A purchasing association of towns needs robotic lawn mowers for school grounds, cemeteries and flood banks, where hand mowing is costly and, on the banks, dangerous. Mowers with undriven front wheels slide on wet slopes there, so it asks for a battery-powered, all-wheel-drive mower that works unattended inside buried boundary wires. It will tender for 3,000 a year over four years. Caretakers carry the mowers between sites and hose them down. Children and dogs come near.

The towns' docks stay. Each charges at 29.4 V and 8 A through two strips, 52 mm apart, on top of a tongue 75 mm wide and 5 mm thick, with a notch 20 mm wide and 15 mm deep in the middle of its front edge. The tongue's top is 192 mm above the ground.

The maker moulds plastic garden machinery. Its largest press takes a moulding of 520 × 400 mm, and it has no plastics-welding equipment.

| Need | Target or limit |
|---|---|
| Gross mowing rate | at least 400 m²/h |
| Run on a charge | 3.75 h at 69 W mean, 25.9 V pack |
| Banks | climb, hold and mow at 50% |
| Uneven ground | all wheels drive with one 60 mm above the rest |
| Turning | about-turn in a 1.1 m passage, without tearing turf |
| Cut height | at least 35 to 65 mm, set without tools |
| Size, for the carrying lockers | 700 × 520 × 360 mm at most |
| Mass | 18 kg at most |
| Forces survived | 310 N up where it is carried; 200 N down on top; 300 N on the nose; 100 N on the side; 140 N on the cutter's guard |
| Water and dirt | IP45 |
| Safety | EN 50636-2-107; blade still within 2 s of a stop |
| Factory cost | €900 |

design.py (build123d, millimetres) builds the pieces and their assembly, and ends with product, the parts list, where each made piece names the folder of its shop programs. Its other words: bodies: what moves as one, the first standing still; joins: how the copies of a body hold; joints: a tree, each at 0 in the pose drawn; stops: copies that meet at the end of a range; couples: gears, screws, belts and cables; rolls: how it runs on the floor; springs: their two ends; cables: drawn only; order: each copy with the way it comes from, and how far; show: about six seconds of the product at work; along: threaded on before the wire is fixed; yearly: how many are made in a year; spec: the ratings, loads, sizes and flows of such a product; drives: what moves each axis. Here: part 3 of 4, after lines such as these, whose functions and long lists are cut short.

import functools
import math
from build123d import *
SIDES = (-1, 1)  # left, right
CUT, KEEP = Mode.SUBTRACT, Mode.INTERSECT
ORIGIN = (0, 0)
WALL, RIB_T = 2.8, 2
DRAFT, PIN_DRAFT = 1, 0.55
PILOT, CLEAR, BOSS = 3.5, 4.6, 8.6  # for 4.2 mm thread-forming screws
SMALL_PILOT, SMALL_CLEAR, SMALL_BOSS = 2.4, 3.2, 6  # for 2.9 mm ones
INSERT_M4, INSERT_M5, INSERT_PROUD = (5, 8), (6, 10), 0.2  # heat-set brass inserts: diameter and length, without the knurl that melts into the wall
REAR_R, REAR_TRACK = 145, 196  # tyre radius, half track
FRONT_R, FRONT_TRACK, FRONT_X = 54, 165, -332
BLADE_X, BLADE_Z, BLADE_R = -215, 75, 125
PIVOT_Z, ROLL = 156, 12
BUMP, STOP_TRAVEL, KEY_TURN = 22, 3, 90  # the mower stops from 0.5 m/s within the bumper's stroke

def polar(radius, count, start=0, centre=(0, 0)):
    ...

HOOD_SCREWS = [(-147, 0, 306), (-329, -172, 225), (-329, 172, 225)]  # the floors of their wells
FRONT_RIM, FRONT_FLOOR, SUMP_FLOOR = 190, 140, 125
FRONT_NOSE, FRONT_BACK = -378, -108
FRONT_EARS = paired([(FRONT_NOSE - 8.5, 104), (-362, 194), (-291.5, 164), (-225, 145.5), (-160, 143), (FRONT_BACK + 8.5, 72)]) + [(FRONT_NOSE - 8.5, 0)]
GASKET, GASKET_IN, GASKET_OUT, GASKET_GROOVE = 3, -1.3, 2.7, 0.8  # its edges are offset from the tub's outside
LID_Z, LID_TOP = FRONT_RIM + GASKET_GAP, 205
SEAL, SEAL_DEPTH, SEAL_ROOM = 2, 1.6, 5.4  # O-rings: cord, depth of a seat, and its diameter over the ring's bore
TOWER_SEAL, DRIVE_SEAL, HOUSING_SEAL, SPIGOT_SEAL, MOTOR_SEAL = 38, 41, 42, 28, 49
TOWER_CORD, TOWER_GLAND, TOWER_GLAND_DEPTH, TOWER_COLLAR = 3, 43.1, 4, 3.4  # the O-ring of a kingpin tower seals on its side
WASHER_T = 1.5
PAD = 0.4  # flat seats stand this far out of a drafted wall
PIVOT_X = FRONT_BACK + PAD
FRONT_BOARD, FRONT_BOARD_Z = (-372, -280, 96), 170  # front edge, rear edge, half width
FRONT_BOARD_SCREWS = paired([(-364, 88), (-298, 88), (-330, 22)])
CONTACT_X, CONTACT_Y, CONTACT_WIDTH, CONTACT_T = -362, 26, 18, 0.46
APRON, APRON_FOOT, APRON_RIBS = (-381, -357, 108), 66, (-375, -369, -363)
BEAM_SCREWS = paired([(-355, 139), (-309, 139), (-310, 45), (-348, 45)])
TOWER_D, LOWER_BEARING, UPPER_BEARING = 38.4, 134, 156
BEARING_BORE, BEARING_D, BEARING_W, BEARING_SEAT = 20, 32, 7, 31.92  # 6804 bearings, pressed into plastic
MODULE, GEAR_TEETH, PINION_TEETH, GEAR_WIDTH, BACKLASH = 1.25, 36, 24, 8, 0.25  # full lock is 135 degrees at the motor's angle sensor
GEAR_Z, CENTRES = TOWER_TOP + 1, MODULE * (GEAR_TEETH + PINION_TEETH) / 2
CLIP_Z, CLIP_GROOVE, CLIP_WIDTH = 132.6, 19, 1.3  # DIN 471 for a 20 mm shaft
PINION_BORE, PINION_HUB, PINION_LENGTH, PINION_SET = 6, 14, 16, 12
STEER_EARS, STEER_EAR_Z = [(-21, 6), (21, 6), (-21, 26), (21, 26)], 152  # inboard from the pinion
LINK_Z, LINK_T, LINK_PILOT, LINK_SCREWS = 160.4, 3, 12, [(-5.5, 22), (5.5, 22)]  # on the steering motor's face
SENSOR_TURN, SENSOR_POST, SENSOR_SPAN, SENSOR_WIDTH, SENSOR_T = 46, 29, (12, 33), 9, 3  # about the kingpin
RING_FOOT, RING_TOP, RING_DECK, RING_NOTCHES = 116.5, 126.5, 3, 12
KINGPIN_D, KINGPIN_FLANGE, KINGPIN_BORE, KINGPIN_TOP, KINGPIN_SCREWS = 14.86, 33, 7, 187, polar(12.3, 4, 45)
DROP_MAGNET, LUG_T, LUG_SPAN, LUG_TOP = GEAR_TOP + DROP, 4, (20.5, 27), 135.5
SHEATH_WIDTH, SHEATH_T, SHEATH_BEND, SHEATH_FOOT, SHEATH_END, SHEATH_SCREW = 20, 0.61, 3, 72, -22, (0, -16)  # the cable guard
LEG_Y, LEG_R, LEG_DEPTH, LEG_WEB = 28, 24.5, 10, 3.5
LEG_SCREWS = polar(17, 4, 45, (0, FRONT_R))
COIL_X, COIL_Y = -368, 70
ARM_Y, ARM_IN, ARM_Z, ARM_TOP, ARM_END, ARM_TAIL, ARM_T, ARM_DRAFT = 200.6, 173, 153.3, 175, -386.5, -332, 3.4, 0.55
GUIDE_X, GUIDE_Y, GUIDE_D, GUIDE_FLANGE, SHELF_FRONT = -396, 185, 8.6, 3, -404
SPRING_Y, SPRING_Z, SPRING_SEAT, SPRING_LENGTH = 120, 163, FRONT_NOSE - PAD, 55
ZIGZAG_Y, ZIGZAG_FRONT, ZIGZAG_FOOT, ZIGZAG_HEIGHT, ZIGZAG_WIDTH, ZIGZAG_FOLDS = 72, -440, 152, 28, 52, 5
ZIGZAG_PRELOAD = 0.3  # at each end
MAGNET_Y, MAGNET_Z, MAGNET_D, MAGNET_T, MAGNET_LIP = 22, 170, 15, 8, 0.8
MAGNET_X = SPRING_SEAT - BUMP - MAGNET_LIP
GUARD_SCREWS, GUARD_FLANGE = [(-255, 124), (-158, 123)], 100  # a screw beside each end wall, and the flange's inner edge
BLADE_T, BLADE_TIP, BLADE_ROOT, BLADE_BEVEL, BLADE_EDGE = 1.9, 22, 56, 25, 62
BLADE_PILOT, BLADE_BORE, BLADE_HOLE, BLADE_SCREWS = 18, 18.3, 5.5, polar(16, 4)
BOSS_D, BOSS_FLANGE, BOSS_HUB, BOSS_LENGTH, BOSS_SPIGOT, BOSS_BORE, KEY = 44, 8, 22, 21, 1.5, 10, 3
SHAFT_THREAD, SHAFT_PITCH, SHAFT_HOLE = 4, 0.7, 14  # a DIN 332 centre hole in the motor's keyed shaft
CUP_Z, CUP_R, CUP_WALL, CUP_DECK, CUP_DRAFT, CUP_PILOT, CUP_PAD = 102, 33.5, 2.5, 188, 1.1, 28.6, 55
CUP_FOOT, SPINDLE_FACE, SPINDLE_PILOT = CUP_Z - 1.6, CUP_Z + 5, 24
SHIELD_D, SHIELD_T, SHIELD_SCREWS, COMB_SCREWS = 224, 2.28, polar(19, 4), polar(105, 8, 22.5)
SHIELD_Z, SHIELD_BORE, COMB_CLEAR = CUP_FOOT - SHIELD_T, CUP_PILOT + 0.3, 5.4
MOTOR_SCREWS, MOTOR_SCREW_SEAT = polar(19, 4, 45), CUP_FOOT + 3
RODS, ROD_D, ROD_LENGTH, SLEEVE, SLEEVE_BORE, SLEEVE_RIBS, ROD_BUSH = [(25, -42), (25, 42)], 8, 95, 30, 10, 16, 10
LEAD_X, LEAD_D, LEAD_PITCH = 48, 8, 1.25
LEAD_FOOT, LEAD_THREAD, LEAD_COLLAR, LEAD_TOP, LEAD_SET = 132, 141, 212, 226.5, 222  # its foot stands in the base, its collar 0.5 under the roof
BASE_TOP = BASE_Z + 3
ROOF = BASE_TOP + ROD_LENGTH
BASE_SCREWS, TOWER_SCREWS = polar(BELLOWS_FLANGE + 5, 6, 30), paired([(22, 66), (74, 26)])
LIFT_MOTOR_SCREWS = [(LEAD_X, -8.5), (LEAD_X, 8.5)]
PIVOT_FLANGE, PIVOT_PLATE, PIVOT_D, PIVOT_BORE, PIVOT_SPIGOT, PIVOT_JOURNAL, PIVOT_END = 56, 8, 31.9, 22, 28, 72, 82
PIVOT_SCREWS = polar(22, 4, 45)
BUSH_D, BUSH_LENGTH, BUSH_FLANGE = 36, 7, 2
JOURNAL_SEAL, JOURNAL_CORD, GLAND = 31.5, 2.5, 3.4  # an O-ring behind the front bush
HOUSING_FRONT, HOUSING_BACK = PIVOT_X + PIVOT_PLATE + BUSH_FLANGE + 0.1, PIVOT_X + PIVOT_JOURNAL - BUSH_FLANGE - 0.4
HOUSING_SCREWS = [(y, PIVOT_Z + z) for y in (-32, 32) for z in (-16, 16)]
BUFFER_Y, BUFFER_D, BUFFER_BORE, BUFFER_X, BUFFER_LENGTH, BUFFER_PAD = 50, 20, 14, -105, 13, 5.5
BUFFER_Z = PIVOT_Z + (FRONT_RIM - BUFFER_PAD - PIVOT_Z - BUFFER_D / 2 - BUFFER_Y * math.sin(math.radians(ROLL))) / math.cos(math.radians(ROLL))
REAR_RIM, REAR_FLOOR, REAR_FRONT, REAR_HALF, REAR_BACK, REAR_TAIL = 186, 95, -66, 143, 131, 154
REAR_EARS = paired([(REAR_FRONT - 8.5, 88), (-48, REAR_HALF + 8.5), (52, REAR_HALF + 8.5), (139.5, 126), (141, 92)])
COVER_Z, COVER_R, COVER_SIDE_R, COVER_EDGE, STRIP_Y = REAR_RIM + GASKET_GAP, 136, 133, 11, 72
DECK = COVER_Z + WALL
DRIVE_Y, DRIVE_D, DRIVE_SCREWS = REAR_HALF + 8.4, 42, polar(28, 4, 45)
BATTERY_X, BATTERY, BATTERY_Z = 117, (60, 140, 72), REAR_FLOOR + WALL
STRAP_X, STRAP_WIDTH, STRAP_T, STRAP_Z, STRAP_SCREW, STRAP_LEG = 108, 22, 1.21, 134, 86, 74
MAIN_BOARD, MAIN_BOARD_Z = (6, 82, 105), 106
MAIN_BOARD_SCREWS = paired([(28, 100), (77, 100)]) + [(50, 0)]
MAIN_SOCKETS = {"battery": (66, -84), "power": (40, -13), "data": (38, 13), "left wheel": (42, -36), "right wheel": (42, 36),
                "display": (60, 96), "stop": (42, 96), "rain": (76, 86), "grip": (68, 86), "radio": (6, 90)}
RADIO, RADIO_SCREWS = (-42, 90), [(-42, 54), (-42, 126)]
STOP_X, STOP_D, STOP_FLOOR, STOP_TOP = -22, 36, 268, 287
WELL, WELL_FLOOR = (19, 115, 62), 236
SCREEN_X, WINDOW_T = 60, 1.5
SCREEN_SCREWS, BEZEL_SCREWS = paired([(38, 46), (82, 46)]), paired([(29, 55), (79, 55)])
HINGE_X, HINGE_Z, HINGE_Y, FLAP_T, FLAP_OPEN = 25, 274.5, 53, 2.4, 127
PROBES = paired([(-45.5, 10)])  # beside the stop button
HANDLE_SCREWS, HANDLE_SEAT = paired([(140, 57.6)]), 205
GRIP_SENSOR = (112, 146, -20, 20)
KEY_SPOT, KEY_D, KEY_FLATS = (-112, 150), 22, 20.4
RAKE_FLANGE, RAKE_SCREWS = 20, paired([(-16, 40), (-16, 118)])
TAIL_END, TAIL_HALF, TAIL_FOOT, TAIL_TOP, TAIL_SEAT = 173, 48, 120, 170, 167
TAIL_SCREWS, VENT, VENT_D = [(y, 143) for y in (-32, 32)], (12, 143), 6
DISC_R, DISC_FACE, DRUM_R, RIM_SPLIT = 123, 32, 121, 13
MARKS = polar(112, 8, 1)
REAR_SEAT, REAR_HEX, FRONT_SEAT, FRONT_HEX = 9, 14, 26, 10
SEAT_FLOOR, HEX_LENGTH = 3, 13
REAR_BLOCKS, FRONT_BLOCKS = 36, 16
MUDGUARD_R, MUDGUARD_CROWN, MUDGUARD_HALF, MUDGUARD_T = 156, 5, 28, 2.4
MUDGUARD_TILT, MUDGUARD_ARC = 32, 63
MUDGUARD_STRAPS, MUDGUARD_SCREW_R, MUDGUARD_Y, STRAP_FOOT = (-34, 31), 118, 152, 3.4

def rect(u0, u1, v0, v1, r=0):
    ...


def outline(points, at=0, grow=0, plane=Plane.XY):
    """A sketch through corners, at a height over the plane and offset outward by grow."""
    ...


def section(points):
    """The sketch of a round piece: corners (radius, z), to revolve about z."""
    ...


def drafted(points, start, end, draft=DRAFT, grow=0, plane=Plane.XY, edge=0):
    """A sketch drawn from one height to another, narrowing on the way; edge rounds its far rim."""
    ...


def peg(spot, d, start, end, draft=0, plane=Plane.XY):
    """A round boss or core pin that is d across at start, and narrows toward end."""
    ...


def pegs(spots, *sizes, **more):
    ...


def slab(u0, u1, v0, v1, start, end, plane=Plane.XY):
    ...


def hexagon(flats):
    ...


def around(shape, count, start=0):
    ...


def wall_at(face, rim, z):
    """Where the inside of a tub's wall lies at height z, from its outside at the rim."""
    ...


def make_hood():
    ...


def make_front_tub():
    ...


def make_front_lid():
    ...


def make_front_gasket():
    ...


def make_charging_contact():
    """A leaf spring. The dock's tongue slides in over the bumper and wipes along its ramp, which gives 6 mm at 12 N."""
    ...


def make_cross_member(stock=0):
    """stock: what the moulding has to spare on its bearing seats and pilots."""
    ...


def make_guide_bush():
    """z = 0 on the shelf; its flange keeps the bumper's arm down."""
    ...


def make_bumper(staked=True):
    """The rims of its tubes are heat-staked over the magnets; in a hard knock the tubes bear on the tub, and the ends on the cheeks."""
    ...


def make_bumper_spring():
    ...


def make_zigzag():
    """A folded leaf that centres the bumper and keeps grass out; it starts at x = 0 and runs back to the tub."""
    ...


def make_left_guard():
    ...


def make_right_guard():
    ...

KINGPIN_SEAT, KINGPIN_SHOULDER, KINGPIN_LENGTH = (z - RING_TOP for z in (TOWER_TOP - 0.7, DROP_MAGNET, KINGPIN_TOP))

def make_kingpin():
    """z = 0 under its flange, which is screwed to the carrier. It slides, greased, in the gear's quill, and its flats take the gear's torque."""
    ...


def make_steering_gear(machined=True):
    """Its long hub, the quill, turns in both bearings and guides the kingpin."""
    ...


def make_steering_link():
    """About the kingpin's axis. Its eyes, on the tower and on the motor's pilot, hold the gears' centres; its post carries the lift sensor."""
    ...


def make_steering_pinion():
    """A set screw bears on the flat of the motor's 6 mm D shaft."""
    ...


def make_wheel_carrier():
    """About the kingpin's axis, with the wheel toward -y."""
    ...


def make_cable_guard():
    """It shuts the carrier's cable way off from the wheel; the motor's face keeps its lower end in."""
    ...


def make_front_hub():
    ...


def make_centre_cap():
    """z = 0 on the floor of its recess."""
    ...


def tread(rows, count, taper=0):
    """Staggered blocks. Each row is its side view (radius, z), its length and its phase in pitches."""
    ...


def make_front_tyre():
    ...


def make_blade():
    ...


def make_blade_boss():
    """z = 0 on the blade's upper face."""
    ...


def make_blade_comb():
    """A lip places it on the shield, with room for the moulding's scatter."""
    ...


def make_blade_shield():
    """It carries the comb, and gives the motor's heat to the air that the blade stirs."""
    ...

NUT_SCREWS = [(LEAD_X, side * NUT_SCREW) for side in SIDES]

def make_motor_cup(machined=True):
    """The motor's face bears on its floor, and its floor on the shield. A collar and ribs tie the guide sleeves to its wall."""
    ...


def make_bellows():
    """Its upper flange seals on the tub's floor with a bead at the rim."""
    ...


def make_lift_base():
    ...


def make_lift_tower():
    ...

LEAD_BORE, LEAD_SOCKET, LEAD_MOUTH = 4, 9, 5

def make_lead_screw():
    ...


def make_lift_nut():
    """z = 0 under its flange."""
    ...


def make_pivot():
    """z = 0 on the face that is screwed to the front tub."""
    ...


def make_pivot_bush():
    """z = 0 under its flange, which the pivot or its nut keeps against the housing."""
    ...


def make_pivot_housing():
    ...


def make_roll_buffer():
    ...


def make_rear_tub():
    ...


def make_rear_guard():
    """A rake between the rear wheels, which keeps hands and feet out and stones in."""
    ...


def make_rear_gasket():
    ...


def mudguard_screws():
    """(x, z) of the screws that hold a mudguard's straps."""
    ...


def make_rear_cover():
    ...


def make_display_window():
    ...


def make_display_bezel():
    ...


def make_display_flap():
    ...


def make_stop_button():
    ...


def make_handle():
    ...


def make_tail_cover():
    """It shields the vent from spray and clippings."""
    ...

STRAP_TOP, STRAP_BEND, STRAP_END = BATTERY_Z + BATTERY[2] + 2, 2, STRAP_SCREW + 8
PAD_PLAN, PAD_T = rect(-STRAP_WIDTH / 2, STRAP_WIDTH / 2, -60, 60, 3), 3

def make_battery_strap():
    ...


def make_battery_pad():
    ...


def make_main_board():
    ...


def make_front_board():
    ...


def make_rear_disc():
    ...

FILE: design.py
def make_rear_rim():
    web = RIM_SPLIT - 3
    profile = [(104, RIM_SPLIT), (DRUM_R - 0.3, RIM_SPLIT, 1.5), (DRUM_R + 0.3, -29.5), (131, -29.5),
               (131.1, -32), (DRUM_R - 2.2, -32, 2), (DRUM_R - 3, web, 1), (104.1, web)]
    with BuildPart() as rim:
        revolve(section(profile), Axis.Z)
        add(pegs(MARKS, CLEAR, web, RIM_SPLIT), mode=CUT)
    return rim.part


def make_rear_tyre():
    r = REAR_R - 0.1
    casing = [(DRUM_R + 0.35, -29.5), (r - 7.5, -29.5, 4), (r - 3.6, 0, 200), (r - 6.4, 30.5, 9), (DISC_R + 0.3, 31.2, 0.8),
              (DISC_R + 0.3, DISC_FACE - 2.6), (DRUM_R + 0.35, DISC_FACE - 2.6),
              (DRUM_R, RIM_SPLIT + 3.4), (105, RIM_SPLIT + 3.4), (105, RIM_SPLIT), (DRUM_R - 0.25, RIM_SPLIT)]  # disc and rim clamp the bead
    rows = [([(r - 7, -4.5), (r, -4), (r, 4), (r - 7, 4.5)], 9.5, 0)]
    for side in SIDES:
        rows.append(([(r - 8, side * 8), (r - 0.1, side * 8.5), (r - 0.7, side * 16.5), (r - 8, side * 17)], 10, 0.5))
    rows.append(([(r - 9, 20), (r - 1, 20.5), (r - 2.4, 28), (r - 6, 31.4), (r - 13.5, 31.6), (r - 14, 28)], 9, 0))
    rows.append(([(r - 9, -20), (r - 1, -20.5), (r - 2.4, -27), (r - 6, -29.4), (r - 10, -29.4)], 9, 0))
    pocket = rect(125.5, 131, -6, 6, 2)
    with BuildPart() as tyre:
        revolve(section(casing), Axis.Z)
        add(tread(rows[:3], REAR_BLOCKS, 20) + tread(rows[3:], REAR_BLOCKS))  # the middle blocks have sloping flanks
        add(around(slab(r - 13.8, r - 7, -2.4, 2.4, 30.6, 33), REAR_BLOCKS), mode=CUT)  # a notch in each outer shoulder block
        for z, phase in ((0, 0), (-12.5, 0.5), (12.5, 0.5)):  # a dimple in each middle block
            add(around(drafted(rect(-3.4, 3.4, z - 3, z + 3), r + 0.4, r - 1.3, 45, plane=Plane.YZ), REAR_BLOCKS, phase * 360 / REAR_BLOCKS), mode=CUT)
        add(around(drafted(pocket, -29.5, 25, 0.6), REAR_BLOCKS), mode=CUT)
        add(pegs(MARKS, BOSS + 0.3, RIM_SPLIT, RIM_SPLIT + 4), mode=CUT)  # the disc's bosses drive the bead
    return tyre.part


def swept(points, start, end):
    """A section (y, radius) swept round the rear axle, between two angles from +z toward +x."""
    return Solid.revolve(outline(points, plane=Plane.YZ).rotate(Axis.Y, start), end - start, Axis.Y)


def under_crown(rise, start=-MUDGUARD_ARC - 8, end=MUDGUARD_ARC + 8):
    """All that lies under the mudguard's crown, or under a face so far over it."""
    radius = (MUDGUARD_HALF ** 2 + MUDGUARD_CROWN ** 2) / (2 * MUDGUARD_CROWN)
    reach = MUDGUARD_HALF + 4
    slope = math.asin(reach / (radius + rise))
    edge = MUDGUARD_R - radius + (radius + rise) * math.cos(slope)
    apex = (-REAR_TRACK, edge + reach * math.tan(slope), radius + rise - 0.5)
    return swept([(-REAR_TRACK - reach, 50), (-REAR_TRACK - reach, edge), apex, (reach - REAR_TRACK, edge), (reach - REAR_TRACK, 50)], start, end)


def make_left_mudguard():
    y, half = -REAR_TRACK, MUDGUARD_HALF
    with BuildPart() as mudguard:
        # the outline: a band with a round tip in front and rounded corners behind
        add(swept(rect(y - half, y + half, 140, 170), 10 - MUDGUARD_ARC, MUDGUARD_ARC - 6))
        for end, r in ((-1, half - 0.5), (1, 12)):
            plan = [(-5, y - half), (r + 1, y - half, r), (r + 1, y + half, r), (-5, y + half)]
            turn = end * (MUDGUARD_ARC - math.degrees((r + 1) / MUDGUARD_R))
            add(drafted([(end * p[0], *p[1:]) for p in plan], 135, 170, 0).rotate(Axis.Y, turn))
        add(under_crown(0), mode=KEEP)
        for strap in MUDGUARD_STRAPS:
            add(mudguard_strap().rotate(Axis.Y, strap))
        add(under_crown(-MUDGUARD_T) & slab(-200, 200, y - 40, y + half + 0.5, 0, 200), mode=CUT)
    return mudguard.part


def mudguard_strap():
    """A strap lies across the crown, and turns down to its screw beside the cover."""
    y, top, seat, foot = -REAR_TRACK, MUDGUARD_R + 1.2, -MUDGUARD_Y, MUDGUARD_SCREW_R - 8
    under = top - 6.4
    side = [(y - 17, under), (y - 17, top - 4), (y - 12, top - 0.4, 6), (y - 2, top + 1.6, 40), (seat, top - 3.6, 7),
            (seat, foot), (seat - STRAP_FOOT, foot), (seat - STRAP_FOOT, under, 3.5)]
    ridge = [(-8, foot, 7.5), (8, foot, 7.5), (12.6, under - 4), (12.6, under), (5.5, top + 2.5), (-5.5, top + 2.5), (-12.6, under), (-12.6, under - 4)]
    strap = drafted(side, -14, 14, 0, plane=Plane.YZ) & drafted(ridge, 140, 230, 0, plane=Plane.XZ)
    return strap.cut(peg((0, MUDGUARD_SCREW_R), CLEAR, 140, 160, plane=Plane.XZ))


def make_right_mudguard():
    return mirror(make_left_mudguard(), Plane.XZ)


# Bought parts

def turned(profile):
    with BuildPart() as part:
        revolve(section(profile), Axis.Z)
    return part.part


def ring(bore, outside, height):
    return turned(rect(bore / 2, outside / 2, 0, height))


def tapping_screw(d, length):
    head, height = 1.9 * d, 0.83 * d
    with BuildPart() as screw:
        revolve(section([(0, -length), (0.1 * d, -length), (d / 2, 0.8 * d - length), (d / 2, 0), (head / 2, 0),
                         (head / 2, 0.58 * height), (0.325 * head, height), (0, height)]), Axis.Z)
        add(around(slab(-0.5 * d, 0.5 * d, -0.1 * d, 0.1 * d, 0.46 * height, height), 4)[:2], mode=CUT)
    return screw.part


def socket_screw(d, length, button=False):
    head, height, key = {False: {3: (5.5, 3, 2.5), 4: (7, 4, 3), 5: (8.5, 5, 4)}, True: {4: (7.6, 2.2, 2.5), 5: (9.5, 2.75, 3), 6: (10.5, 3.3, 4)}}[button][d]
    crown = [(head / 2, 0.15 * height), (0.45 * head, 0.45 * height), (0.62 * key, height)] if button else [(head / 2, 0.9 * height), (0.45 * head, height)]
    with BuildPart() as screw:
        revolve(section([(0, -length), (0.39 * d, -length), (d / 2, 0.12 * d - length), (d / 2, 0), (head / 2, 0), *crown, (0, height)]), Axis.Z)
        add(drafted(hexagon(key), 0.45 * height, height, 0), mode=CUT)
    return screw.part


def sunk_screw(d, length):
    head = 2.24 * d
    with BuildPart() as screw:
        revolve(section([(0, -length), (0.39 * d, -length), (d / 2, 0.12 * d - length), (d / 2, (d - head) / 2), (head / 2, 0), (0, 0)]), Axis.Z)
        add(drafted(hexagon(2.5), -1.5, 0, 0), mode=CUT)
    return screw.part


def set_screw(d, length):
    with BuildPart() as screw:
        revolve(section([(0, -length), (d / 3, -length), (d / 2, d / 6 - length), (d / 2, 0), (0, 0)]), Axis.Z)
        add(drafted(hexagon(d / 2), -2, 0, 0), mode=CUT)
    return screw.part


def hex_nut(d, flats, height):
    with BuildPart() as nut:
        extrude(outline(hexagon(flats)), height, dir=(0, 0, 1))
        Hole(d / 2)
    return nut.part


def lock_nut(d, flats, height, collar, top, total):
    with BuildPart() as nut:
        extrude(outline(hexagon(flats)), height, dir=(0, 0, 1))
        add(Solid.make_cone(collar / 2, top / 2, total - height, Plane.XY.offset(height)))
        Hole(d / 2)
    return nut.part


def make_terminal_nut():
    """z = 0 under its captive spring washer."""
    with BuildPart() as nut:
        add([peg(ORIGIN, 9, 0, 1), drafted(hexagon(7), 1, 4.2, 0)])
        Hole(4 / 2)
    return nut.part


def dowel(d, length, edge):
    return turned([(0, 0), (d / 2 - edge, 0), (d / 2, edge), (d / 2, length - edge), (d / 2 - edge, length), (0, length)])


def brass_insert(d, size):
    outside, length = size
    return turned(rect(d / 2, outside / 2, -length, 0))


def make_quill_clip():
    with BuildPart() as clip:
        add(peg((0, 0.6), 23.2, 0, 1.2).fuse(*pegs([(-3, -11.2), (3, -11.2)], 4.4, 0, 1.2)))
        add([peg(ORIGIN, CLIP_GROOVE, 0, 1.2), slab(-0.8, 0.8, -15, 0, 0, 1.2), *pegs([(-3, -11.4), (3, -11.4)], 2, 0, 1.2)], mode=CUT)
    return clip.part


def make_pivot_nut():
    with BuildPart() as nut:
        revolve(section([(15, 0), (19, 0), (22.5, 2), (22.5, 9), (15, 9)]), Axis.Z)
        add(around(slab(20.5, 24, -2.5, 2.5, 0, 9), 4), mode=CUT)
    return nut.part


def o_ring(bore, cord=SEAL):
    with BuildPart() as seal:
        Torus((bore + cord) / 2, cord / 2)
    return seal.part


DRIVE_NOSE, DRIVE_PLATE, DRIVE_LENGTH, DRIVE_SOCKET = 24, 5, 134, 13  # the socket's floor, from the axis
DRIVE_TIP = REAR_TRACK + REAR_SEAT - SEAT_FLOOR - DRIVE_Y
HUB_MOTOR_END, HUB_TIP = 7, FRONT_SEAT - SEAT_FLOOR
SPINDLE_TOP, SPINDLE_TIP = SPINDLE_FACE + 68, BLADE_Z + 1
LIFT_FACE = ROOF + 3


def make_rear_gearmotor():
    """z = 0 under its flange: motor, brake and sensors inside the tub, output bearings and lip seal outside. Its socket is sunk, to pass the wall."""
    r, socket = DRIVE_D / 2, MAIN_SOCKETS["right wheel"][1] - DRIVE_Y
    profile = [(0, -DRIVE_LENGTH), (r - 2, -DRIVE_LENGTH), (r - 0.5, 2 - DRIVE_LENGTH), (r - 0.5, -59), (r, -57), (r, 0), (33, 0),
               (33, DRIVE_PLATE), (17, DRIVE_PLATE), (15, DRIVE_NOSE), (8.55, DRIVE_NOSE), (8.55, 0), (0, 0)]
    with BuildPart() as motor:
        revolve(section(profile), Axis.Z)
        with Locations(*DRIVE_SCREWS):
            Hole(4.5 / 2)
        add(slab(DRIVE_SOCKET, r, -4.5, 4.5, socket - 9, socket + 9), mode=CUT)
    return motor.part


def hex_output(start, journal, collar, tip, flats, screw):
    """A gearmotor's output: journal, collar, and a tapped hexagon that carries the wheel."""
    shoulder = tip - HEX_LENGTH
    with BuildPart() as shaft:
        revolve(section([(0, start), (journal / 2, start), (journal / 2, shoulder - 2),
                         (collar / 2, shoulder - 2), (collar / 2, shoulder), (0, shoulder)]), Axis.Z)
        extrude(outline(hexagon(flats), shoulder), HEX_LENGTH - 0.1, dir=(0, 0, 1))
        add(peg(ORIGIN, screw, tip - 15, tip), mode=CUT)
    return shaft.part


def make_rear_output():
    return hex_output(0.1, 17, 21, DRIVE_TIP, REAR_HEX, 6)


def make_front_gearmotor():
    with BuildPart() as motor:
        revolve(section([(0, -LEG_Y), (24, -LEG_Y), (26, 2 - LEG_Y), (26, 2), (22, HUB_MOTOR_END), (6.05, HUB_MOTOR_END), (6.05, -12), (0, -12)]), Axis.Z)
        add(peg(ORIGIN, 6, -LEG_Y, -LEG_Y - 5.5))  # cable outlet
        add(pegs(polar(17, 4, 45), 4, -LEG_Y, 8 - LEG_Y), mode=CUT)
    return motor.part


def make_front_output():
    return hex_output(-11.9, 12, 16, HUB_TIP, FRONT_HEX, 5)


def make_steering_gearmotor():
    """About its output shaft; the motor and its encoder lie toward +y. Its ears have wide holes, so that the link places it."""
    with BuildPart() as motor:
        add([drafted(rect(-16, 16, -11, 36, 4), 143.5, LINK_Z, 0), peg(ORIGIN, LINK_PILOT, LINK_Z, LINK_Z + LINK_T)])
        add([drafted(rect(-25, 25, y - 4, y + 4, 3), STEER_EAR_Z, STEER_EAR_Z + 2.5, 0) for y in (6, 26)])
        add(peg((0, 154.5), 22, -36, -68, plane=Plane.XZ))
        add(pegs(STEER_EARS, 3.8, 150, 160) + pegs(LINK_SCREWS, 3, LINK_Z, LINK_Z - 7) + [peg(ORIGIN, 6.1, 148, GEAR_Z)], mode=CUT)
    return motor.part


def d_shaft(d, start, flat, end):
    with BuildPart() as shaft:
        add(peg(ORIGIN, d, start, end))
        add(slab(d / 2 - (1 if d > 4 else 0.5), d, -d, d, flat, end), mode=CUT)
    return shaft.part


def make_steering_output():
    return d_shaft(PINION_BORE - 0.02, 148.1, GEAR_Z, GEAR_Z + PINION_LENGTH - 0.5)


def make_lift_sensor():
    """Along +x from the kingpin's axis. Beside the ring magnet it sees 35 mT along that axis, and under 5 mT once the wheel has dropped."""
    with BuildPart() as sensor:
        extrude(outline(rect(*SENSOR_SPAN, -SENSOR_WIDTH / 2, SENSOR_WIDTH / 2, 1)), SENSOR_T, dir=(0, 0, 1))
        add(peg((SENSOR_POST, 0), SMALL_CLEAR, 0, SENSOR_T), mode=CUT)
    return sensor.part


def make_blade_motor():
    pilot = SPINDLE_PILOT / 2
    profile = [(7.05, CUP_FOOT - 1), (pilot - 0.5, CUP_FOOT - 1), (pilot, CUP_FOOT - 0.5), (pilot, SPINDLE_FACE), (27.5, SPINDLE_FACE), (28, SPINDLE_FACE + 0.5),
               (28, SPINDLE_TOP - 4), (24, SPINDLE_TOP), (0, SPINDLE_TOP), (0, 160), (7.05, 160)]
    with BuildPart() as motor:
        revolve(section(profile), Axis.Z)
        add(pegs(MOTOR_SCREWS, 4, SPINDLE_FACE, SPINDLE_FACE + 9), mode=CUT)
    return motor.part

def make_blade_shaft():
    shoulder = BLADE_Z + BLADE_T + BOSS_LENGTH
    with BuildPart() as shaft:
        revolve(section([(0, SPINDLE_TIP), (4.99, SPINDLE_TIP), (4.99, shoulder), (7, shoulder), (7, 159.9), (0, 159.9)]), Axis.Z)
        add(slab(4, 6.2, 0.02 - KEY / 2, KEY / 2 - 0.02, SPINDLE_TIP + 4, shoulder - 2))
        add(peg(ORIGIN, SHAFT_THREAD, SPINDLE_TIP, SPINDLE_TIP + SHAFT_HOLE), mode=CUT)
    return shaft.part


def make_lift_gearmotor():
    with BuildPart() as motor:
        revolve(section([(2.05, ROOF + 0.5), (3.5, ROOF + 0.5), (3.5, LIFT_FACE), (12.5, LIFT_FACE), (12.5, LIFT_FACE + 50),
                         (0, LIFT_FACE + 50), (0, LIFT_FACE + 12), (2.05, LIFT_FACE + 12)]), Axis.Z)
        add(slab(-9, -3, 8, 18.5, LIFT_FACE + 38, LIFT_FACE + 48))  # socket
        add(pegs([(0, y) for _, y in LIFT_MOTOR_SCREWS], 3, LIFT_FACE, LIFT_FACE + 6), mode=CUT)
    return motor.part


def make_lift_output():
    return d_shaft(3.98, LIFT_FACE + 11.9, LEAD_TOP, LEAD_TOP - 8)


def make_battery():
    with BuildPart() as pack:
        with BuildSketch():
            Rectangle(*BATTERY[:2])
        extrude(amount=BATTERY[2])
        fillet(pack.edges(), 5)
    return pack.part


SCREEN_Z = WELL_FLOOR - WALL - 7


def make_touch_display():
    with BuildPart() as display:
        extrude(outline(rect(SCREEN_X - 28, SCREEN_X + 28, -50, 50, 2), SCREEN_Z), 1.6, dir=(0, 0, -1))
        extrude(outline(rect(SCREEN_X - 23, SCREEN_X + 23, -36, 36, 2), SCREEN_Z), WELL_FLOOR - SCREEN_Z, dir=(0, 0, 1))
        add(pegs(SCREEN_SCREWS, SMALL_CLEAR, SCREEN_Z - 2, SCREEN_Z), mode=CUT)
    return display.part


def make_radio_module():
    x, y = RADIO
    with BuildPart() as radio:
        extrude(outline(rect(x - 17, x + 17, y - 29, y + 29, 3), MAIN_BOARD_Z), 13, dir=(0, 0, 1))
        extrude(outline(rect(x - 6, x + 6, y - 41, y + 41, 3), MAIN_BOARD_Z), 2, dir=(0, 0, 1))
        add(pegs(RADIO_SCREWS, SMALL_CLEAR, MAIN_BOARD_Z, MAIN_BOARD_Z + 2), mode=CUT)
    return radio.part


def make_stop_switch():
    """z = 0 on the panel."""
    return turned([(0, -24), (7, -24), (7, -14), (8, -14), (8, 0), (10.5, 0), (10.5, 2), (4.05, 2), (4.05, -10 - STOP_TRAVEL), (0, -10 - STOP_TRAVEL)])


def make_key_switch():
    """z = 0 on the panel."""
    r = KEY_D / 2
    with BuildPart() as switch:
        revolve(section([(0, -32), (10, -32), (10, -16), (r, -16), (r, 0), (13.5, 0), (13.5, 2), (12.5, 3), (7.05, 3), (7.05, -14), (0, -14)]), Axis.Z)
        add([slab(-r, r, side * KEY_FLATS / 2, side * r, -16, 0) for side in SIDES], mode=CUT)
    return switch.part


def make_key():
    with BuildPart() as key:
        add([peg(ORIGIN, 14, -13.9, 4), drafted(rect(-11, 11, 3.5, 24, 5), -2.5, 2.5, 0, plane=Plane.XZ)])
    return key.part


def make_grip_sensor():
    with BuildPart() as sensor:
        extrude(outline(rect(*GRIP_SENSOR, 3), COVER_Z), 3, dir=(0, 0, -1))
    return sensor.part


def make_stop_plunger():
    return turned(rect(0, 4, -10, STOP_TOP - STOP_FLOOR - 3))


# Assembly

def facing(x, y, z, way):
    """A place whose +z points along way."""
    return Plane((x, y, z), z_dir=way).location


def outboard(side, x, half_track, z):
    """A wheel's own frame on its axle."""
    return Location((x, side * half_track, z), (-90 * side, 0, 0))


def at_kingpin(side):
    return Location((FRONT_X, side * FRONT_TRACK, 0), (0, 0, 90 + 90 * side))


UP, DOWN, FORE, AFT, LEFT, RIGHT = (0, 0, 1), (0, 0, -1), (-1, 0, 0), (1, 0, 0), (0, -1, 0), (0, 1, 0)
KINGPIN_NUT, KINGPIN_SEAL = DROP_MAGNET + SENSOR_T, RING_TOP + 5
PIVOT_NUT_X, KEY_X = PIVOT_X + PIVOT_JOURNAL, wall_at(REAR_BACK, REAR_RIM, KEY_SPOT[1]) + WALL

if __name__ == "__main__":
    here = Location()
    rear_axles = [outboard(side, 0, REAR_TRACK, REAR_R) for side in SIDES]
    rear_drives = [outboard(side, 0, DRIVE_Y, REAR_R) for side in SIDES]
    front_axles = [outboard(side, FRONT_X, FRONT_TRACK, FRONT_R) for side in SIDES]
    kingpins = [at_kingpin(side) for side in SIDES]
    pinions = [kingpin * Pos(0, CENTRES) for kingpin in kingpins]
    sensors = [kingpin * Location((0, 0, DROP_MAGNET), (0, 0, SENSOR_TURN)) for kingpin in kingpins]
    spindle, lead = Pos(BLADE_X, 0), Pos(BLADE_X + LEAD_X, 0)
    guard_tilt = Location((0, 0, REAR_R), (0, MUDGUARD_TILT, 0))
    joint = Location((PIVOT_X, 0, PIVOT_Z), (0, 90, 0))
    key_seat = Location((KEY_X, *KEY_SPOT), (0, 90 + DRAFT, 0))
    housing_seats = [facing(wall_at(REAR_FRONT, REAR_RIM, z - 7), y, z, AFT) for y, z in HOUSING_SCREWS]
    pivot_seats = [facing(FRONT_BACK + wall_at(0, FRONT_RIM, PIVOT_Z + z - 7), y, PIVOT_Z + z, FORE) for y, z in PIVOT_SCREWS]
    bezel_seats = [facing(x, y, WELL_FLOOR - WALL, DOWN) for x, y in BEZEL_SCREWS]
    probes = [Pos(x, y, STOP_FLOOR + INSERT_PROUD) for x, y in PROBES]
    contacts = [Pos(CONTACT_X, side * CONTACT_Y, LID_TOP + INSERT_PROUD) for side in SIDES]
    on_washer, under_insert = Pos(0, 0, WASHER_T), facing(0, 0, -INSERT_M4[1], DOWN)
    blade_top = BLADE_Z + BLADE_T
    bearing_zs = (LOWER_BEARING, UPPER_BEARING)

    rear_disc, rear_rim, rear_tyre, cap = make_rear_disc(), make_rear_rim(), make_rear_tyre(), make_centre_cap()
    rear_motor, rear_output, front_motor, front_output = make_rear_gearmotor(), make_rear_output(), make_front_gearmotor(), make_front_output()
    front_hub, front_tyre, carrier, kingpin, cable_guard = make_front_hub(), make_front_tyre(), make_wheel_carrier(), make_kingpin(), make_cable_guard()
    gear, pinion, steering_motor, steering_output = make_steering_gear(), make_steering_pinion(), make_steering_gearmotor(), make_steering_output()
    link, lift_sensor, clip, terminal_nut = make_steering_link(), make_lift_sensor(), make_quill_clip(), make_terminal_nut()
    bush, buffer, zigzag, contact = make_pivot_bush(), make_roll_buffer(), make_zigzag(), make_charging_contact()
    inner_ring, outer_ring = ring(BEARING_BORE, 23.8, BEARING_W), ring(23.9, BEARING_D, BEARING_W)
    screw_13, screw_16, small_screw = tapping_screw(4.2, 13), tapping_screw(4.2, 16), tapping_screw(2.9, 9.5)
    m3x6, m3x8, m4x10, m4x12, m5x12, m5x16 = (socket_screw(*size) for size in ((3, 6), (3, 8), (4, 10), (4, 12), (5, 12), (5, 16)))
    button_m4x8, button_m4x10, button_m4x16 = (socket_screw(4, length, True) for length in (8, 10, 16))
    button_m5, button_m5x16, button_m6 = (socket_screw(*size, True) for size in ((5, 8), (5, 16), (6, 16)))
    lock_m4, nut_m12, insert_m4, insert_m5 = lock_nut(4, 7, 3.2, 6.6, 5.6, 5), hex_nut(12, 18, 6), brass_insert(4, INSERT_M4), brass_insert(5, INSERT_M5)
    sealing_m3, sealing_m5 = ring(3.2, 8, WASHER_T), ring(5.3, 14, WASHER_T)
    guide_bush, wide_m5, wide_m6 = make_guide_bush(), ring(5.3, 15, 1.2), ring(6.4, 18, 1.6)
    rod, magnet, rod_bush = dowel(ROD_D, ROD_LENGTH, 0.8), dowel(MAGNET_D, MAGNET_T, 0.2), ring(ROD_D + 0.1, SLEEVE_BORE + 0.04, ROD_BUSH)
    hinge_pin, coil = (turned(rect(0, d / 2, 0, length)) for d, length in ((3, 12), (12, 45)))
    spring, cable_seal, drop_magnet = make_bumper_spring(), ring(3.5, 7.7, 6), ring(12.1, 20, SENSOR_T)

    assembly = Compound(children=[
        here * make_rear_tub(),  # Rear tub-1
        Pos(0, 0, REAR_RIM - GASKET_GROOVE) * make_rear_gasket(),  # Rear gasket-1
        here * make_rear_cover(),  # Rear cover-1
        *[Pos(x, y, DECK) * screw_16 for x, y in REAR_EARS],  # Cover screw
        here * make_handle(),  # Handle-1
        *[Pos(x, y, HANDLE_SEAT) * screw_13 for x, y in HANDLE_SCREWS],  # Handle screw
        here * make_grip_sensor(),  # Grip sensor-1
        key_seat * make_key_switch(),  # Key switch-1
        key_seat * make_key(),  # Key-1
        key_seat * facing(0, 0, -WALL, DOWN) * hex_nut(KEY_D, 27, 4),  # Key switch nut-1
        here * make_rear_guard(),  # Rear guard-1
        *[facing(x, y, REAR_FLOOR - WALL, DOWN) * screw_13 for x, y in RAKE_SCREWS],  # Rear guard screw
        Location((wall_at(REAR_TAIL, REAR_RIM, VENT[1]) + WALL, *VENT), (0, 90 + DRAFT, 0)) * turned(rect(0, 9.5, 0, 0.4)),  # Vent-1
        here * make_tail_cover(),  # Tail cover-1
        *[facing(TAIL_SEAT, y, z, AFT) * screw_13 for y, z in TAIL_SCREWS],  # Tail screw
        Pos(BATTERY_X, 0, BATTERY_Z) * make_battery(),  # Battery-1
        Pos(STRAP_X, 0, STRAP_TOP - PAD_T) * make_battery_pad(),  # Battery pad-1
        Pos(STRAP_X, 0) * make_battery_strap(),  # Battery strap-1
        *[Pos(STRAP_X, side * STRAP_SCREW, STRAP_Z + STRAP_T) * screw_13 for side in SIDES],  # Strap screw
        Pos(0, 0, MAIN_BOARD_Z) * make_main_board(),  # Main board-1
        *[Pos(x, y, MAIN_BOARD_Z + 1.6) * small_screw for x, y in MAIN_BOARD_SCREWS],  # Main board screw
        here * make_radio_module(),  # Radio module-1
        *[Pos(x, y, MAIN_BOARD_Z + 2) * small_screw for x, y in RADIO_SCREWS],  # Radio screw
        here * make_touch_display(),  # Touch display-1
        *[facing(x, y, SCREEN_Z - 1.6, DOWN) * tapping_screw(2.9, 8) for x, y in SCREEN_SCREWS],  # Display screw
        Pos(SCREEN_X, 0, WELL_FLOOR) * make_display_window(),  # Display window-1
        here * make_display_bezel(),  # Display bezel-1
        *[seat * sealing_m3 for seat in bezel_seats],  # Bezel washer
        *[seat * on_washer * tapping_screw(2.9, 13) for seat in bezel_seats],  # Bezel screw
        here * make_display_flap(),  # Display flap-1
        *[facing(HINGE_X, side * (HINGE_Y - 5.5), HINGE_Z, (0, side, 0)) * hinge_pin for side in SIDES],  # Hinge pin
        Pos(STOP_X, 0, STOP_FLOOR) * make_stop_switch(),  # Stop switch-1
        Pos(STOP_X, 0, STOP_FLOOR) * make_stop_plunger(),  # Stop plunger-1
        facing(STOP_X, 0, STOP_FLOOR - WALL, DOWN) * hex_nut(16, 19, 3),  # Switch nut-1
        Pos(STOP_X, 0) * make_stop_button(),  # Stop button-1
        *[place * insert_m4 for place in probes],  # Probe insert
        *[place * button_m4x16 for place in probes],  # Rain probe
        *[place * under_insert * terminal_nut for place in probes],  # Probe nut
        guard_tilt * make_left_mudguard(),  # Left mudguard-1
        guard_tilt * make_right_mudguard(),  # Right mudguard-1
        *[facing(x, side * (MUDGUARD_Y + STRAP_FOOT), z, (0, side, 0)) * screw_13 for side in SIDES for x, z in mudguard_screws()],  # Mudguard screw
        *[drive * rear_motor for drive in rear_drives],  # Rear gearmotor
        *[drive * rear_output for drive in rear_drives],  # Rear output
        *[drive * Pos(x, y, DRIVE_PLATE) * m4x12 for drive in rear_drives for x, y in DRIVE_SCREWS],  # Drive screw
        *[drive * Pos(x, y) * insert_m4 for drive in rear_drives for x, y in DRIVE_SCREWS],  # Drive insert
        *[drive * Pos(0, 0, -SEAL_DEPTH / 2) * o_ring(DRIVE_SEAL) for drive in rear_drives],  # Drive seal
        *[axle * rear_disc for axle in rear_axles],  # Rear disc
        *[axle * rear_tyre for axle in rear_axles],  # Rear tyre
        *[axle * rear_rim for axle in rear_axles],  # Rear rim
        *[axle * facing(x, y, RIM_SPLIT - 3, DOWN) * screw_16 for axle in rear_axles for x, y in MARKS],  # Rim screw
        *[axle * Pos(0, 0, REAR_SEAT) * wide_m6 for axle in rear_axles],  # Rear wheel washer
        *[axle * Pos(0, 0, REAR_SEAT + 1.6) * button_m6 for axle in rear_axles],  # Rear wheel screw
        *[axle * Pos(0, 0, REAR_SEAT) * cap for axle in rear_axles],  # Rear cap
        here * make_pivot_housing(),  # Pivot housing-1
        *[facing(x, 0, PIVOT_Z, way) * bush for x, way in ((HOUSING_FRONT, FORE), (HOUSING_BACK, AFT))],  # Pivot bush
        *[facing(BUFFER_X, side * BUFFER_Y, BUFFER_Z, AFT) * buffer for side in SIDES],  # Roll buffer
        *[facing(REAR_FRONT - PAD, y, z, AFT) * insert_m5 for y, z in HOUSING_SCREWS],  # Housing insert
        *[seat * sealing_m5 for seat in housing_seats],  # Housing washer
        *[seat * on_washer * m5x16 for seat in housing_seats],  # Housing screw
        facing(REAR_FRONT - PAD + SEAL_DEPTH / 2, 0, PIVOT_Z, AFT) * o_ring(HOUSING_SEAL),  # Housing seal-1
        joint * make_pivot(),  # Pivot-1
        joint * Pos(0, 0, -SEAL_DEPTH / 2) * o_ring(SPIGOT_SEAL),  # Spigot seal-1
        facing(HOUSING_FRONT + BUSH_LENGTH + GLAND / 2, 0, PIVOT_Z, AFT) * o_ring(JOURNAL_SEAL, JOURNAL_CORD),  # Journal seal-1
        facing(PIVOT_NUT_X, 0, PIVOT_Z, AFT) * make_pivot_nut(),  # Pivot nut-1
        *[seat * sealing_m5 for seat in pivot_seats],  # Pivot washer
        *[seat * on_washer * m5x12 for seat in pivot_seats],  # Pivot screw
        here * make_front_tub(),  # Front tub-1
        Pos(0, 0, FRONT_RIM - GASKET_GROOVE) * make_front_gasket(),  # Front gasket-1
        here * make_front_lid(),  # Front lid-1
        *[Pos(x, y, LID_Z + WALL) * screw_16 for x, y in FRONT_EARS],  # Lid screw
        here * make_hood(),  # Hood-1
        *[Pos(*spot) * screw_16 for spot in HOOD_SCREWS],  # Hood screw
        *[place * contact for place in contacts],  # Charging contact
        *[place * Pos(0, 0, CONTACT_T) * button_m4x16 for place in contacts],  # Contact screw
        *[place * insert_m4 for place in contacts],  # Contact insert
        *[place * under_insert * terminal_nut for place in contacts],  # Contact nut
        Pos(0, 0, FRONT_BOARD_Z) * make_front_board(),  # Front board-1
        *[Pos(x, y, FRONT_BOARD_Z + 1.6) * small_screw for x, y in FRONT_BOARD_SCREWS],  # Front board screw
        here * make_left_guard(),  # Left guard-1
        here * make_right_guard(),  # Right guard-1
        *[facing(x, side * y, FRONT_FLOOR - WALL, DOWN) * screw_13 for side in SIDES for x, y in GUARD_SCREWS],  # Guard screw
        here * make_cross_member(),  # Cross member-1
        *[facing(x, y, FRONT_FLOOR - 3, DOWN) * screw_13 for x, y in BEAM_SCREWS],  # Cross member screw
        *[place * Pos(0, 0, FRONT_FLOOR + TOWER_GLAND_DEPTH / 2) * o_ring(TOWER_SEAL, TOWER_CORD) for place in kingpins],  # Tower seal
        *[Pos(COIL_X, side * COIL_Y, APRON_FOOT + 3) * coil for side in SIDES],  # Pickup coil
        *[Pos(COIL_X, side * COIL_Y, FRONT_FLOOR - 1.5) * cable_seal for side in SIDES],  # Coil cable seal
        *[place * Pos(0, 0, KINGPIN_SEAL) * cable_seal for place in kingpins],  # Kingpin cable seal
        here * make_bumper(),  # Bumper-1
        *[facing(MAGNET_X, side * MAGNET_Y, MAGNET_Z, FORE) * magnet for side in SIDES],  # Bumper magnet
        *[Pos(ZIGZAG_FRONT - ZIGZAG_PRELOAD, side * ZIGZAG_Y, ZIGZAG_FOOT) * zigzag for side in SIDES],  # Zigzag spring
        *[facing(SPRING_SEAT, side * SPRING_Y, SPRING_Z, FORE) * spring for side in SIDES],  # Bumper spring
        *[Pos(GUIDE_X, side * GUIDE_Y, ARM_Z - 0.3) * guide_bush for side in SIDES],  # Guide bush
        *[facing(GUIDE_X, side * GUIDE_Y, ARM_Z - 3.3, DOWN) * sunk_screw(4, 16) for side in SIDES],  # Guide screw
        *[Pos(GUIDE_X, side * GUIDE_Y, ARM_Z + ARM_T + 0.3 + GUIDE_FLANGE) * lock_m4 for side in SIDES],  # Guide nut
        *[place * Pos(0, 0, z) * outer_ring for place in kingpins for z in bearing_zs],  # Bearing outer ring
        *[place * Pos(0, 0, z) * inner_ring for place in kingpins for z in bearing_zs],  # Bearing inner ring
        *[place * Pos(0, 0, CLIP_Z + 0.05) * clip for place in kingpins],  # Quill clip
        *[place * Pos(0, 0, RING_TOP) * kingpin for place in kingpins],  # Kingpin
        *[place * facing(x, y, RING_TOP - RING_DECK, DOWN) * button_m4x8 for place in kingpins for x, y in KINGPIN_SCREWS],  # Kingpin screw
        *[place * gear for place in kingpins],  # Steering gear
        *[place * Pos(0, 0, DROP_MAGNET) * drop_magnet for place in kingpins],  # Drop magnet
        *[place * Pos(0, 0, KINGPIN_NUT) * nut_m12 for place in kingpins],  # Kingpin nut
        *[place * steering_motor for place in pinions],  # Steering gearmotor
        *[place * Rot(0, 0, 180 / PINION_TEETH) * steering_output for place in pinions],  # Steering output
        *[place * Location((0, 0, GEAR_Z), (0, 0, 180 / PINION_TEETH)) * pinion for place in pinions],  # Steering pinion
        *[place * Rot(0, 0, 180 / PINION_TEETH) * facing(PINION_HUB / 2 - 0.01, 0, GEAR_Z + PINION_SET, AFT) * set_screw(4, 5) for place in pinions],  # Pinion screw
        *[place * Pos(x, y, STEER_EAR_Z + 2.5) * small_screw for place in pinions for x, y in STEER_EARS],  # Steering screw
        *[place * link for place in kingpins],  # Steering link
        *[place * Pos(x, y, LINK_Z + LINK_T) * m3x8 for place in pinions for x, y in LINK_SCREWS],  # Link screw
        *[place * lift_sensor for place in sensors],  # Lift sensor
        *[place * Pos(SENSOR_POST, 0, SENSOR_T) * small_screw for place in sensors],  # Sensor screw
        *[place * carrier for place in kingpins],  # Wheel carrier
        *[place * cable_guard for place in kingpins],  # Cable guard
        *[place * facing(*SHEATH_SCREW, RING_FOOT - SHEATH_T, DOWN) * small_screw for place in kingpins],  # Cable guard screw
        *[axle * front_motor for axle in front_axles],  # Front gearmotor
        *[axle * front_output for axle in front_axles],  # Front output
        *[place * facing(x, LEG_Y + LEG_WEB, z, (0, 1, 0)) * m4x10 for place in kingpins for x, z in LEG_SCREWS],  # Carrier screw
        *[axle * front_hub for axle in front_axles],  # Front hub
        *[axle * front_tyre for axle in front_axles],  # Front tyre
        *[axle * Pos(0, 0, FRONT_SEAT) * wide_m5 for axle in front_axles],  # Front wheel washer
        *[axle * Pos(0, 0, FRONT_SEAT + 1.2) * button_m5x16 for axle in front_axles],  # Front wheel screw
        *[axle * Pos(0, 0, FRONT_SEAT) * cap for axle in front_axles],  # Front cap
        spindle * make_lift_base(),  # Lift base-1
        spindle * make_lift_tower(),  # Lift tower-1
        *[spindle * Pos(x, y, BASE_TOP) * screw_13 for x, y in BASE_SCREWS],  # Base screw
        *[spindle * Pos(x, y, BASE_TOP + 3) * screw_16 for x, y in TOWER_SCREWS],  # Tower screw
        *[spindle * Pos(x, y, BASE_TOP) * rod for x, y in RODS],  # Guide rod
        lead * make_lift_gearmotor(),  # Lift gearmotor-1
        lead * Rot(0, 0, 180) * make_lift_output(),  # Lift output-1
        *[spindle * facing(x, y, ROOF, DOWN) * m3x6 for x, y in LIFT_MOTOR_SCREWS],  # Lift motor screw
        lead * make_lead_screw(),  # Lead screw-1
        lead * facing(-5.49, 0, LEAD_SET, FORE) * set_screw(3, 4),  # Set screw-1
        lead * Pos(0, 0, CUP_DECK + 3) * make_lift_nut(),  # Lift nut-1
        *[spindle * Pos(x, y, CUP_DECK + 6) * m3x8 for x, y in NUT_SCREWS],  # Nut screw
        spindle * make_motor_cup(),  # Motor cup-1
        *[spindle * Pos(x, y, z) * rod_bush for z in (CUP_DECK, CUP_DECK + SLEEVE - ROD_BUSH) for x, y in RODS],  # Rod bush
        spindle * Pos(0, 0, SPINDLE_FACE - SEAL_DEPTH / 2) * o_ring(MOTOR_SEAL),  # Motor seal-1
        spindle * make_bellows(),  # Bellows-1
        spindle * Pos(0, 0, SHIELD_Z) * make_blade_shield(),  # Blade shield-1
        *[spindle * facing(x, y, SHIELD_Z, DOWN) * button_m4x8 for x, y in SHIELD_SCREWS],  # Shield screw
        spindle * make_blade_comb(),  # Blade comb-1
        *[spindle * Pos(x, y, CUP_FOOT) * screw_13 for x, y in COMB_SCREWS],  # Comb screw
        spindle * make_blade_motor(),  # Blade motor-1
        spindle * make_blade_shaft(),  # Blade shaft-1
        *[spindle * facing(x, y, MOTOR_SCREW_SEAT, DOWN) * button_m4x10 for x, y in MOTOR_SCREWS],  # Motor screw
        spindle * Pos(0, 0, blade_top) * make_blade_boss(),  # Blade boss-1
        spindle * facing(0, 0, blade_top - BOSS_SPIGOT, DOWN) * ring(4.3, 12, 1.6),  # Boss washer-1
        spindle * facing(0, 0, blade_top - BOSS_SPIGOT - 1.6, DOWN) * button_m4x10,  # Boss screw-1
        spindle * Pos(0, 0, BLADE_Z) * make_blade(),  # Blade-1
        *[spindle * facing(x, y, BLADE_Z, DOWN) * button_m5 for x, y in BLADE_SCREWS],  # Blade screw
    ])


# Product

def names(piece, count, first=1):
    return [f"{piece}-{k}" for k in range(first, first + count)]


def share(piece, each, k):
    """The copies of a piece on the left (k = 1) or the right (k = 2)."""
    return names(piece, each, 1 + (k - 1) * each)


def made(name, material, finish, folder=None, **more):
    return {name: {"folder": folder or name.lower().replace(" ", "_"), "material": material, "finish": finish, **more}}


def bought(what, *pieces, **more):
    return {name: {"bought": what, **more} for name in pieces}


def thread(d, pitch, start, end, male=False):
    return {"male": male, "d": d, "pitch": pitch, "from": list(start), "to": list(end)}


def tapped(spots, d, pitch, start, end):
    return [thread(d, pitch, (x, y, start), (x, y, end)) for x, y in spots]


def put(copies, way=None, travel=40, **more):
    return {"put": [copies] if isinstance(copies, str) else copies, **({"from": list(way), "travel": travel} if way else {}), **more}


def group(name, steps, way, travel, **more):
    return [{"group": name, "steps": steps}, put("@" + name, way, travel, **more)]


def with_washers(screw, washer, copies, way, travel):
    """Screws that come with their washers captive on them."""
    tip = [-v for v in way]
    return [step for k in copies for step in group(f"{screw.lower()} {k}", [put(f"{screw}-{k}"), put(f"{washer}-{k}", tip, 20)], way, travel)]


def hinge(name, on, at, axis, **more):
    return {"name": name, "type": "hinge", "on": on, "moves": name, "at": list(at), "axis": list(axis), **more}


def slide(name, on, at, axis, travel, **more):
    return {**hinge(name, on, at, axis, **more), "type": "slide", "range": travel}


BLACK, GREY, STEEL, RUBBER = "#1c1c1d plastic", "#2c2c2e plastic", "stainless steel", "#19191a rubber"
REAR_DRIVE = "brushless planetary geared motor 42 mm 150:1 24 V 35 W with Hall sensors, socket and spring-applied brake 0.1 Nm 3 W"
FRONT_DRIVE = "flat brushless planetary geared motor 52 mm 40:1 24 V 14 W with Hall sensors"
STEERING_DRIVE = "worm geared motor 24 V 6 W 1.4 Nm with magnetic angle sensor"
LIFT_DRIVE = "geared motor 25 mm 34:1 24 V 3 W with encoder"
BLADE_DRIVE = "brushless motor 56 mm 24 V 110 W 3000 rpm with Hall and temperature sensors"
BEARING = "sealed stainless ball bearing 6804-2RS"
STOP_SWITCH = "sealed push switch 16 mm, normally closed, 30 V 2 A, with return spring"
KEY_SWITCH = "sealed key switch 22 mm, 32 V 30 A, with detents; its key comes out when it is off"
WHEELS, KEY_WAY = [("left", 1, -1), ("right", 2, 1)], Vector(AFT).rotate(Axis.Y, DRAFT)

pieces = {
    **made("Hood", "ASA", "#35627f paint"), **made("Front tub", "ASA", GREY), **made("Front lid", "ASA", GREY),
    **made("Front gasket", "foam", "black foam"), **made("Rear gasket", "foam", "black foam"), **made("Battery pad", "foam", "black foam"),
    **made("Bumper", "PP", GREY, set=True), **made("Zigzag spring", "TPU", BLACK, "zigzag", flexible=True),
    **made("Bumper spring", "stainless steel 304", STEEL),
    **made("Left guard", "PP", GREY), **made("Right guard", "PP", GREY), **made("Rear guard", "PP", GREY), **made("Cross member", "PBT-GF30", BLACK),
    **made("Charging contact", "phosphor bronze", "nickel", flexible=True), **made("Guide bush", "acetal (POM)", "black plastic"),
    **made("Kingpin", "stainless steel 303", STEEL, threads=[thread(12, 1, (0, 0, KINGPIN_NUT - RING_TOP - 1), (0, 0, KINGPIN_LENGTH), True)]),
    **made("Steering link", "PBT-GF30", BLACK), **made("Cable guard", "stainless steel 304", "black paint"),
    **made("Steering gear", "acetal (POM)", "white plastic"),
    **made("Steering pinion", "brass C360", "brass", threads=[thread(4, 0.7, (PINION_HUB / 2, 0, PINION_SET), (PINION_BORE / 2, 0, PINION_SET))]),
    **made("Wheel carrier", "PA6-GF30", BLACK), **made("Front hub", "PA6-GF30", BLACK), **made("Front tyre", "rubber NR", RUBBER),
    **made("Front cap", "PP", BLACK, "centre_cap"), **made("Rear cap", "PP", "#08080a plastic", "centre_cap"),
    **made("Blade", "stainless steel 420", STEEL), **made("Blade boss", "aluminium 6061-T6", "aluminium"),
    **made("Blade shield", "aluminium 5052-H32", "black anodised aluminium"), **made("Blade comb", "PP-GF30", BLACK),
    **made("Motor cup", "aluminium A380", "aluminium"), **made("Bellows", "rubber EPDM", RUBBER),
    **made("Lift base", "PA6-GF30", BLACK), **made("Lift tower", "PA6-GF30", BLACK),
    **made("Lead screw", "stainless steel 303", STEEL, threads=[thread(LEAD_D, LEAD_PITCH, (0, 0, LEAD_THREAD), (0, 0, LEAD_COLLAR - 2), True), thread(3, 0.5, (-5, 0, LEAD_SET), (-LEAD_BORE / 2, 0, LEAD_SET))]),
    **made("Lift nut", "brass C360", "brass", threads=tapped([ORIGIN], LEAD_D, LEAD_PITCH, -2.5, 10)),
    **made("Pivot", "stainless steel 303", STEEL), **made("Pivot bush", "acetal (POM)", "white plastic"), **made("Pivot housing", "PA6-GF30", BLACK),
    **made("Roll buffer", "rubber EPDM", RUBBER),
    **made("Rear tub", "ASA", BLACK), **made("Rear cover", "ASA", GREY), **made("Handle", "PA6-GF30", BLACK), **made("Tail cover", "ASA", GREY),
    **made("Display window", "PC", "clear"), **made("Display bezel", "PA6-GF30", BLACK),
    **made("Display flap", "PA6", GREY), **made("Stop button", "ASA", "#d3281e plastic"),
    **made("Battery strap", "stainless steel 304", STEEL), **made("Main board", "FR4", "green"), **made("Front board", "FR4", "green"),
    **made("Rear disc", "PP-GF30", BLACK), **made("Rear rim", "PP-GF30", BLACK), **made("Rear tyre", "rubber NR", RUBBER),
    **made("Left mudguard", "PP", GREY), **made("Right mudguard", "PP", GREY),
    **bought(REAR_DRIVE, "Rear gearmotor", finish="aluminium", material="steel", grams=950),
    **bought(REAR_DRIVE, "Rear output", finish="steel", material="steel", grams=110, threads=tapped([ORIGIN], 6, 1, DRIVE_TIP - 0.1, DRIVE_TIP - 15)),
    **bought(FRONT_DRIVE, "Front gearmotor", finish="black paint", material="steel", grams=390, threads=tapped(polar(17, 4, 45), 4, 0.7, -LEG_Y, 8 - LEG_Y)),
    **bought(FRONT_DRIVE, "Front output", finish="steel", material="steel", grams=30, threads=tapped([ORIGIN], 5, 0.8, HUB_TIP - 0.1, HUB_TIP - 15)),
    **bought(STEERING_DRIVE, "Steering gearmotor", finish="zinc steel", material="steel", grams=160,
             threads=tapped(LINK_SCREWS, 3, 0.5, LINK_Z, LINK_Z - 7)),
    **bought(STEERING_DRIVE, "Steering output", finish="steel", material="steel", grams=5),
    **bought(LIFT_DRIVE, "Lift gearmotor", finish="zinc steel", material="steel", grams=105,
             threads=tapped([(0, y) for _, y in LIFT_MOTOR_SCREWS], 3, 0.5, LIFT_FACE, LIFT_FACE + 6)),

    **bought(LIFT_DRIVE, "Lift output", finish="steel", material="steel", grams=3),
    **bought(BLADE_DRIVE, "Blade motor", finish="aluminium", material="steel", grams=790, threads=tapped(MOTOR_SCREWS, 4, 0.7, SPINDLE_FACE, SPINDLE_FACE + 9)),
    **bought(BLADE_DRIVE, "Blade shaft", finish="steel", material="steel", grams=90, threads=tapped([ORIGIN], SHAFT_THREAD, SHAFT_PITCH, SPINDLE_TIP, SPINDLE_TIP + SHAFT_HOLE)),
    **bought("lithium-ion battery pack 7S3P 25.9 V 10.35 Ah with protection board and thermistor",
             "Battery", finish="#1f5fbf plastic", material="plastic", grams=1300),
    **bought("capacitive touch display module 3.2 inch 5 V 1 W, for bonding to a 1.5 mm window", "Touch display", finish="black plastic", material="glass", grams=60),
    **bought("GPS, GSM and Bluetooth module 5 V 2 W", "Radio module", finish="black plastic", material="plastic", grams=45),
    **bought("potted boundary wire pickup coil 150 mH", "Pickup coil", finish="black plastic", material="plastic", grams=22),
    **bought(STOP_SWITCH, "Stop switch", finish="black plastic", material="plastic", grams=12, threads=[thread(16, 1, (0, 0, 0), (0, 0, -14), True)]),
    **bought(STOP_SWITCH, "Stop plunger", finish="black plastic", material="plastic", grams=2),
    **bought(KEY_SWITCH, "Key switch", finish="black plastic", material="plastic", grams=35, threads=[thread(KEY_D, 1, (0, 0, 0), (0, 0, -16), True)]),
    **bought(KEY_SWITCH, "Key", finish="black plastic", material="plastic", grams=8),
    **bought("panel nut M22x1", "Key switch nut", finish="brass", material="brass", threads=tapped([ORIGIN], KEY_D, 1, 0, 4)),
    **bought("potted Hall switch 5 V, on at 20 mT and off at 12, open collector, with lead", "Lift sensor", finish="black plastic", material="plastic", grams=4),
    **bought("self-adhesive capacitive hand sensor 5 V, open collector, with lead", "Grip sensor", finish="black plastic", material="plastic", grams=6),
    **bought("plastic-bonded NdFeB ring magnet 20 x 12 x 3, magnetised along its axis", "Drop magnet", finish="black plastic", material="plastic", grams=4),
    **bought("locknut KMK 6 M30x1.5 with locking insert", "Pivot nut", finish="steel", material="steel", grams=50, threads=tapped([ORIGIN], 30, 1.5, 0, 9)),
    **bought(BEARING, "Bearing outer ring", finish="steel", material="steel", grams=12),
    **bought(BEARING, "Bearing inner ring", finish="steel", material="steel", grams=6),
    **bought("circlip DIN 471 20x1.2", "Quill clip", finish=STEEL, material=STEEL, flexible=True),
    **bought("PTFE-lined wrapped plain bush 8 x 10 x 10", "Rod bush", finish="bronze", material="bronze"),
    **bought("ORING 38x3", "Tower seal"), **bought("ORING 41x2", "Drive seal"), **bought("ORING 42x2", "Housing seal"), **bought("ORING 28x2", "Spigot seal"),
    **bought("ORING 31.5x2.5", "Journal seal"), **bought("ORING 49x2", "Motor seal"), **bought("MAGNET 15x8", "Bumper magnet"),
    **bought("rubber cable seal for a 7 mm hole and 3.5 mm cable", "Coil cable seal", "Kingpin cable seal", finish=RUBBER, material="rubber EPDM"),
    **bought("self-adhesive ePTFE vent 19 mm, IP67", "Vent", finish="white plastic", material="plastic"),
    **bought("EPDM-bonded sealing washer M3, captive", "Bezel washer", finish=STEEL, material=STEEL),
    **bought("EPDM-bonded sealing washer M5, captive", "Housing washer", "Pivot washer", finish=STEEL, material=STEEL),
    # Machine screws and set screws without a locknut carry a patch that locks and seals the thread
    **bought("ISO2338 8x95", "Guide rod"), **bought("grooved pin ISO 8740 3x12", "Hinge pin", finish=STEEL, material=STEEL),
    **bought("TAPPING 4.2x16", "Cover screw", "Lid screw", "Hood screw", "Rim screw", "Tower screw", finish=STEEL),
    **bought("TAPPING 4.2x13", "Handle screw", "Tail screw", "Strap screw", "Mudguard screw", "Guard screw", "Cross member screw", "Base screw",
             "Rear guard screw", "Comb screw", finish=STEEL),
    **bought("TAPPING 2.9x9.5", "Main board screw", "Front board screw", "Radio screw", "Steering screw", "Sensor screw", "Cable guard screw", finish=STEEL),
    **bought("TAPPING 2.9x8", "Display screw", finish=STEEL), **bought("TAPPING 2.9x13", "Bezel screw", finish=STEEL),
    **bought("ISO10642 M4x16", "Guide screw", finish=STEEL),
    **bought("ISO4762 M3x6", "Lift motor screw", finish=STEEL), **bought("ISO4762 M4x10", "Carrier screw", finish=STEEL),
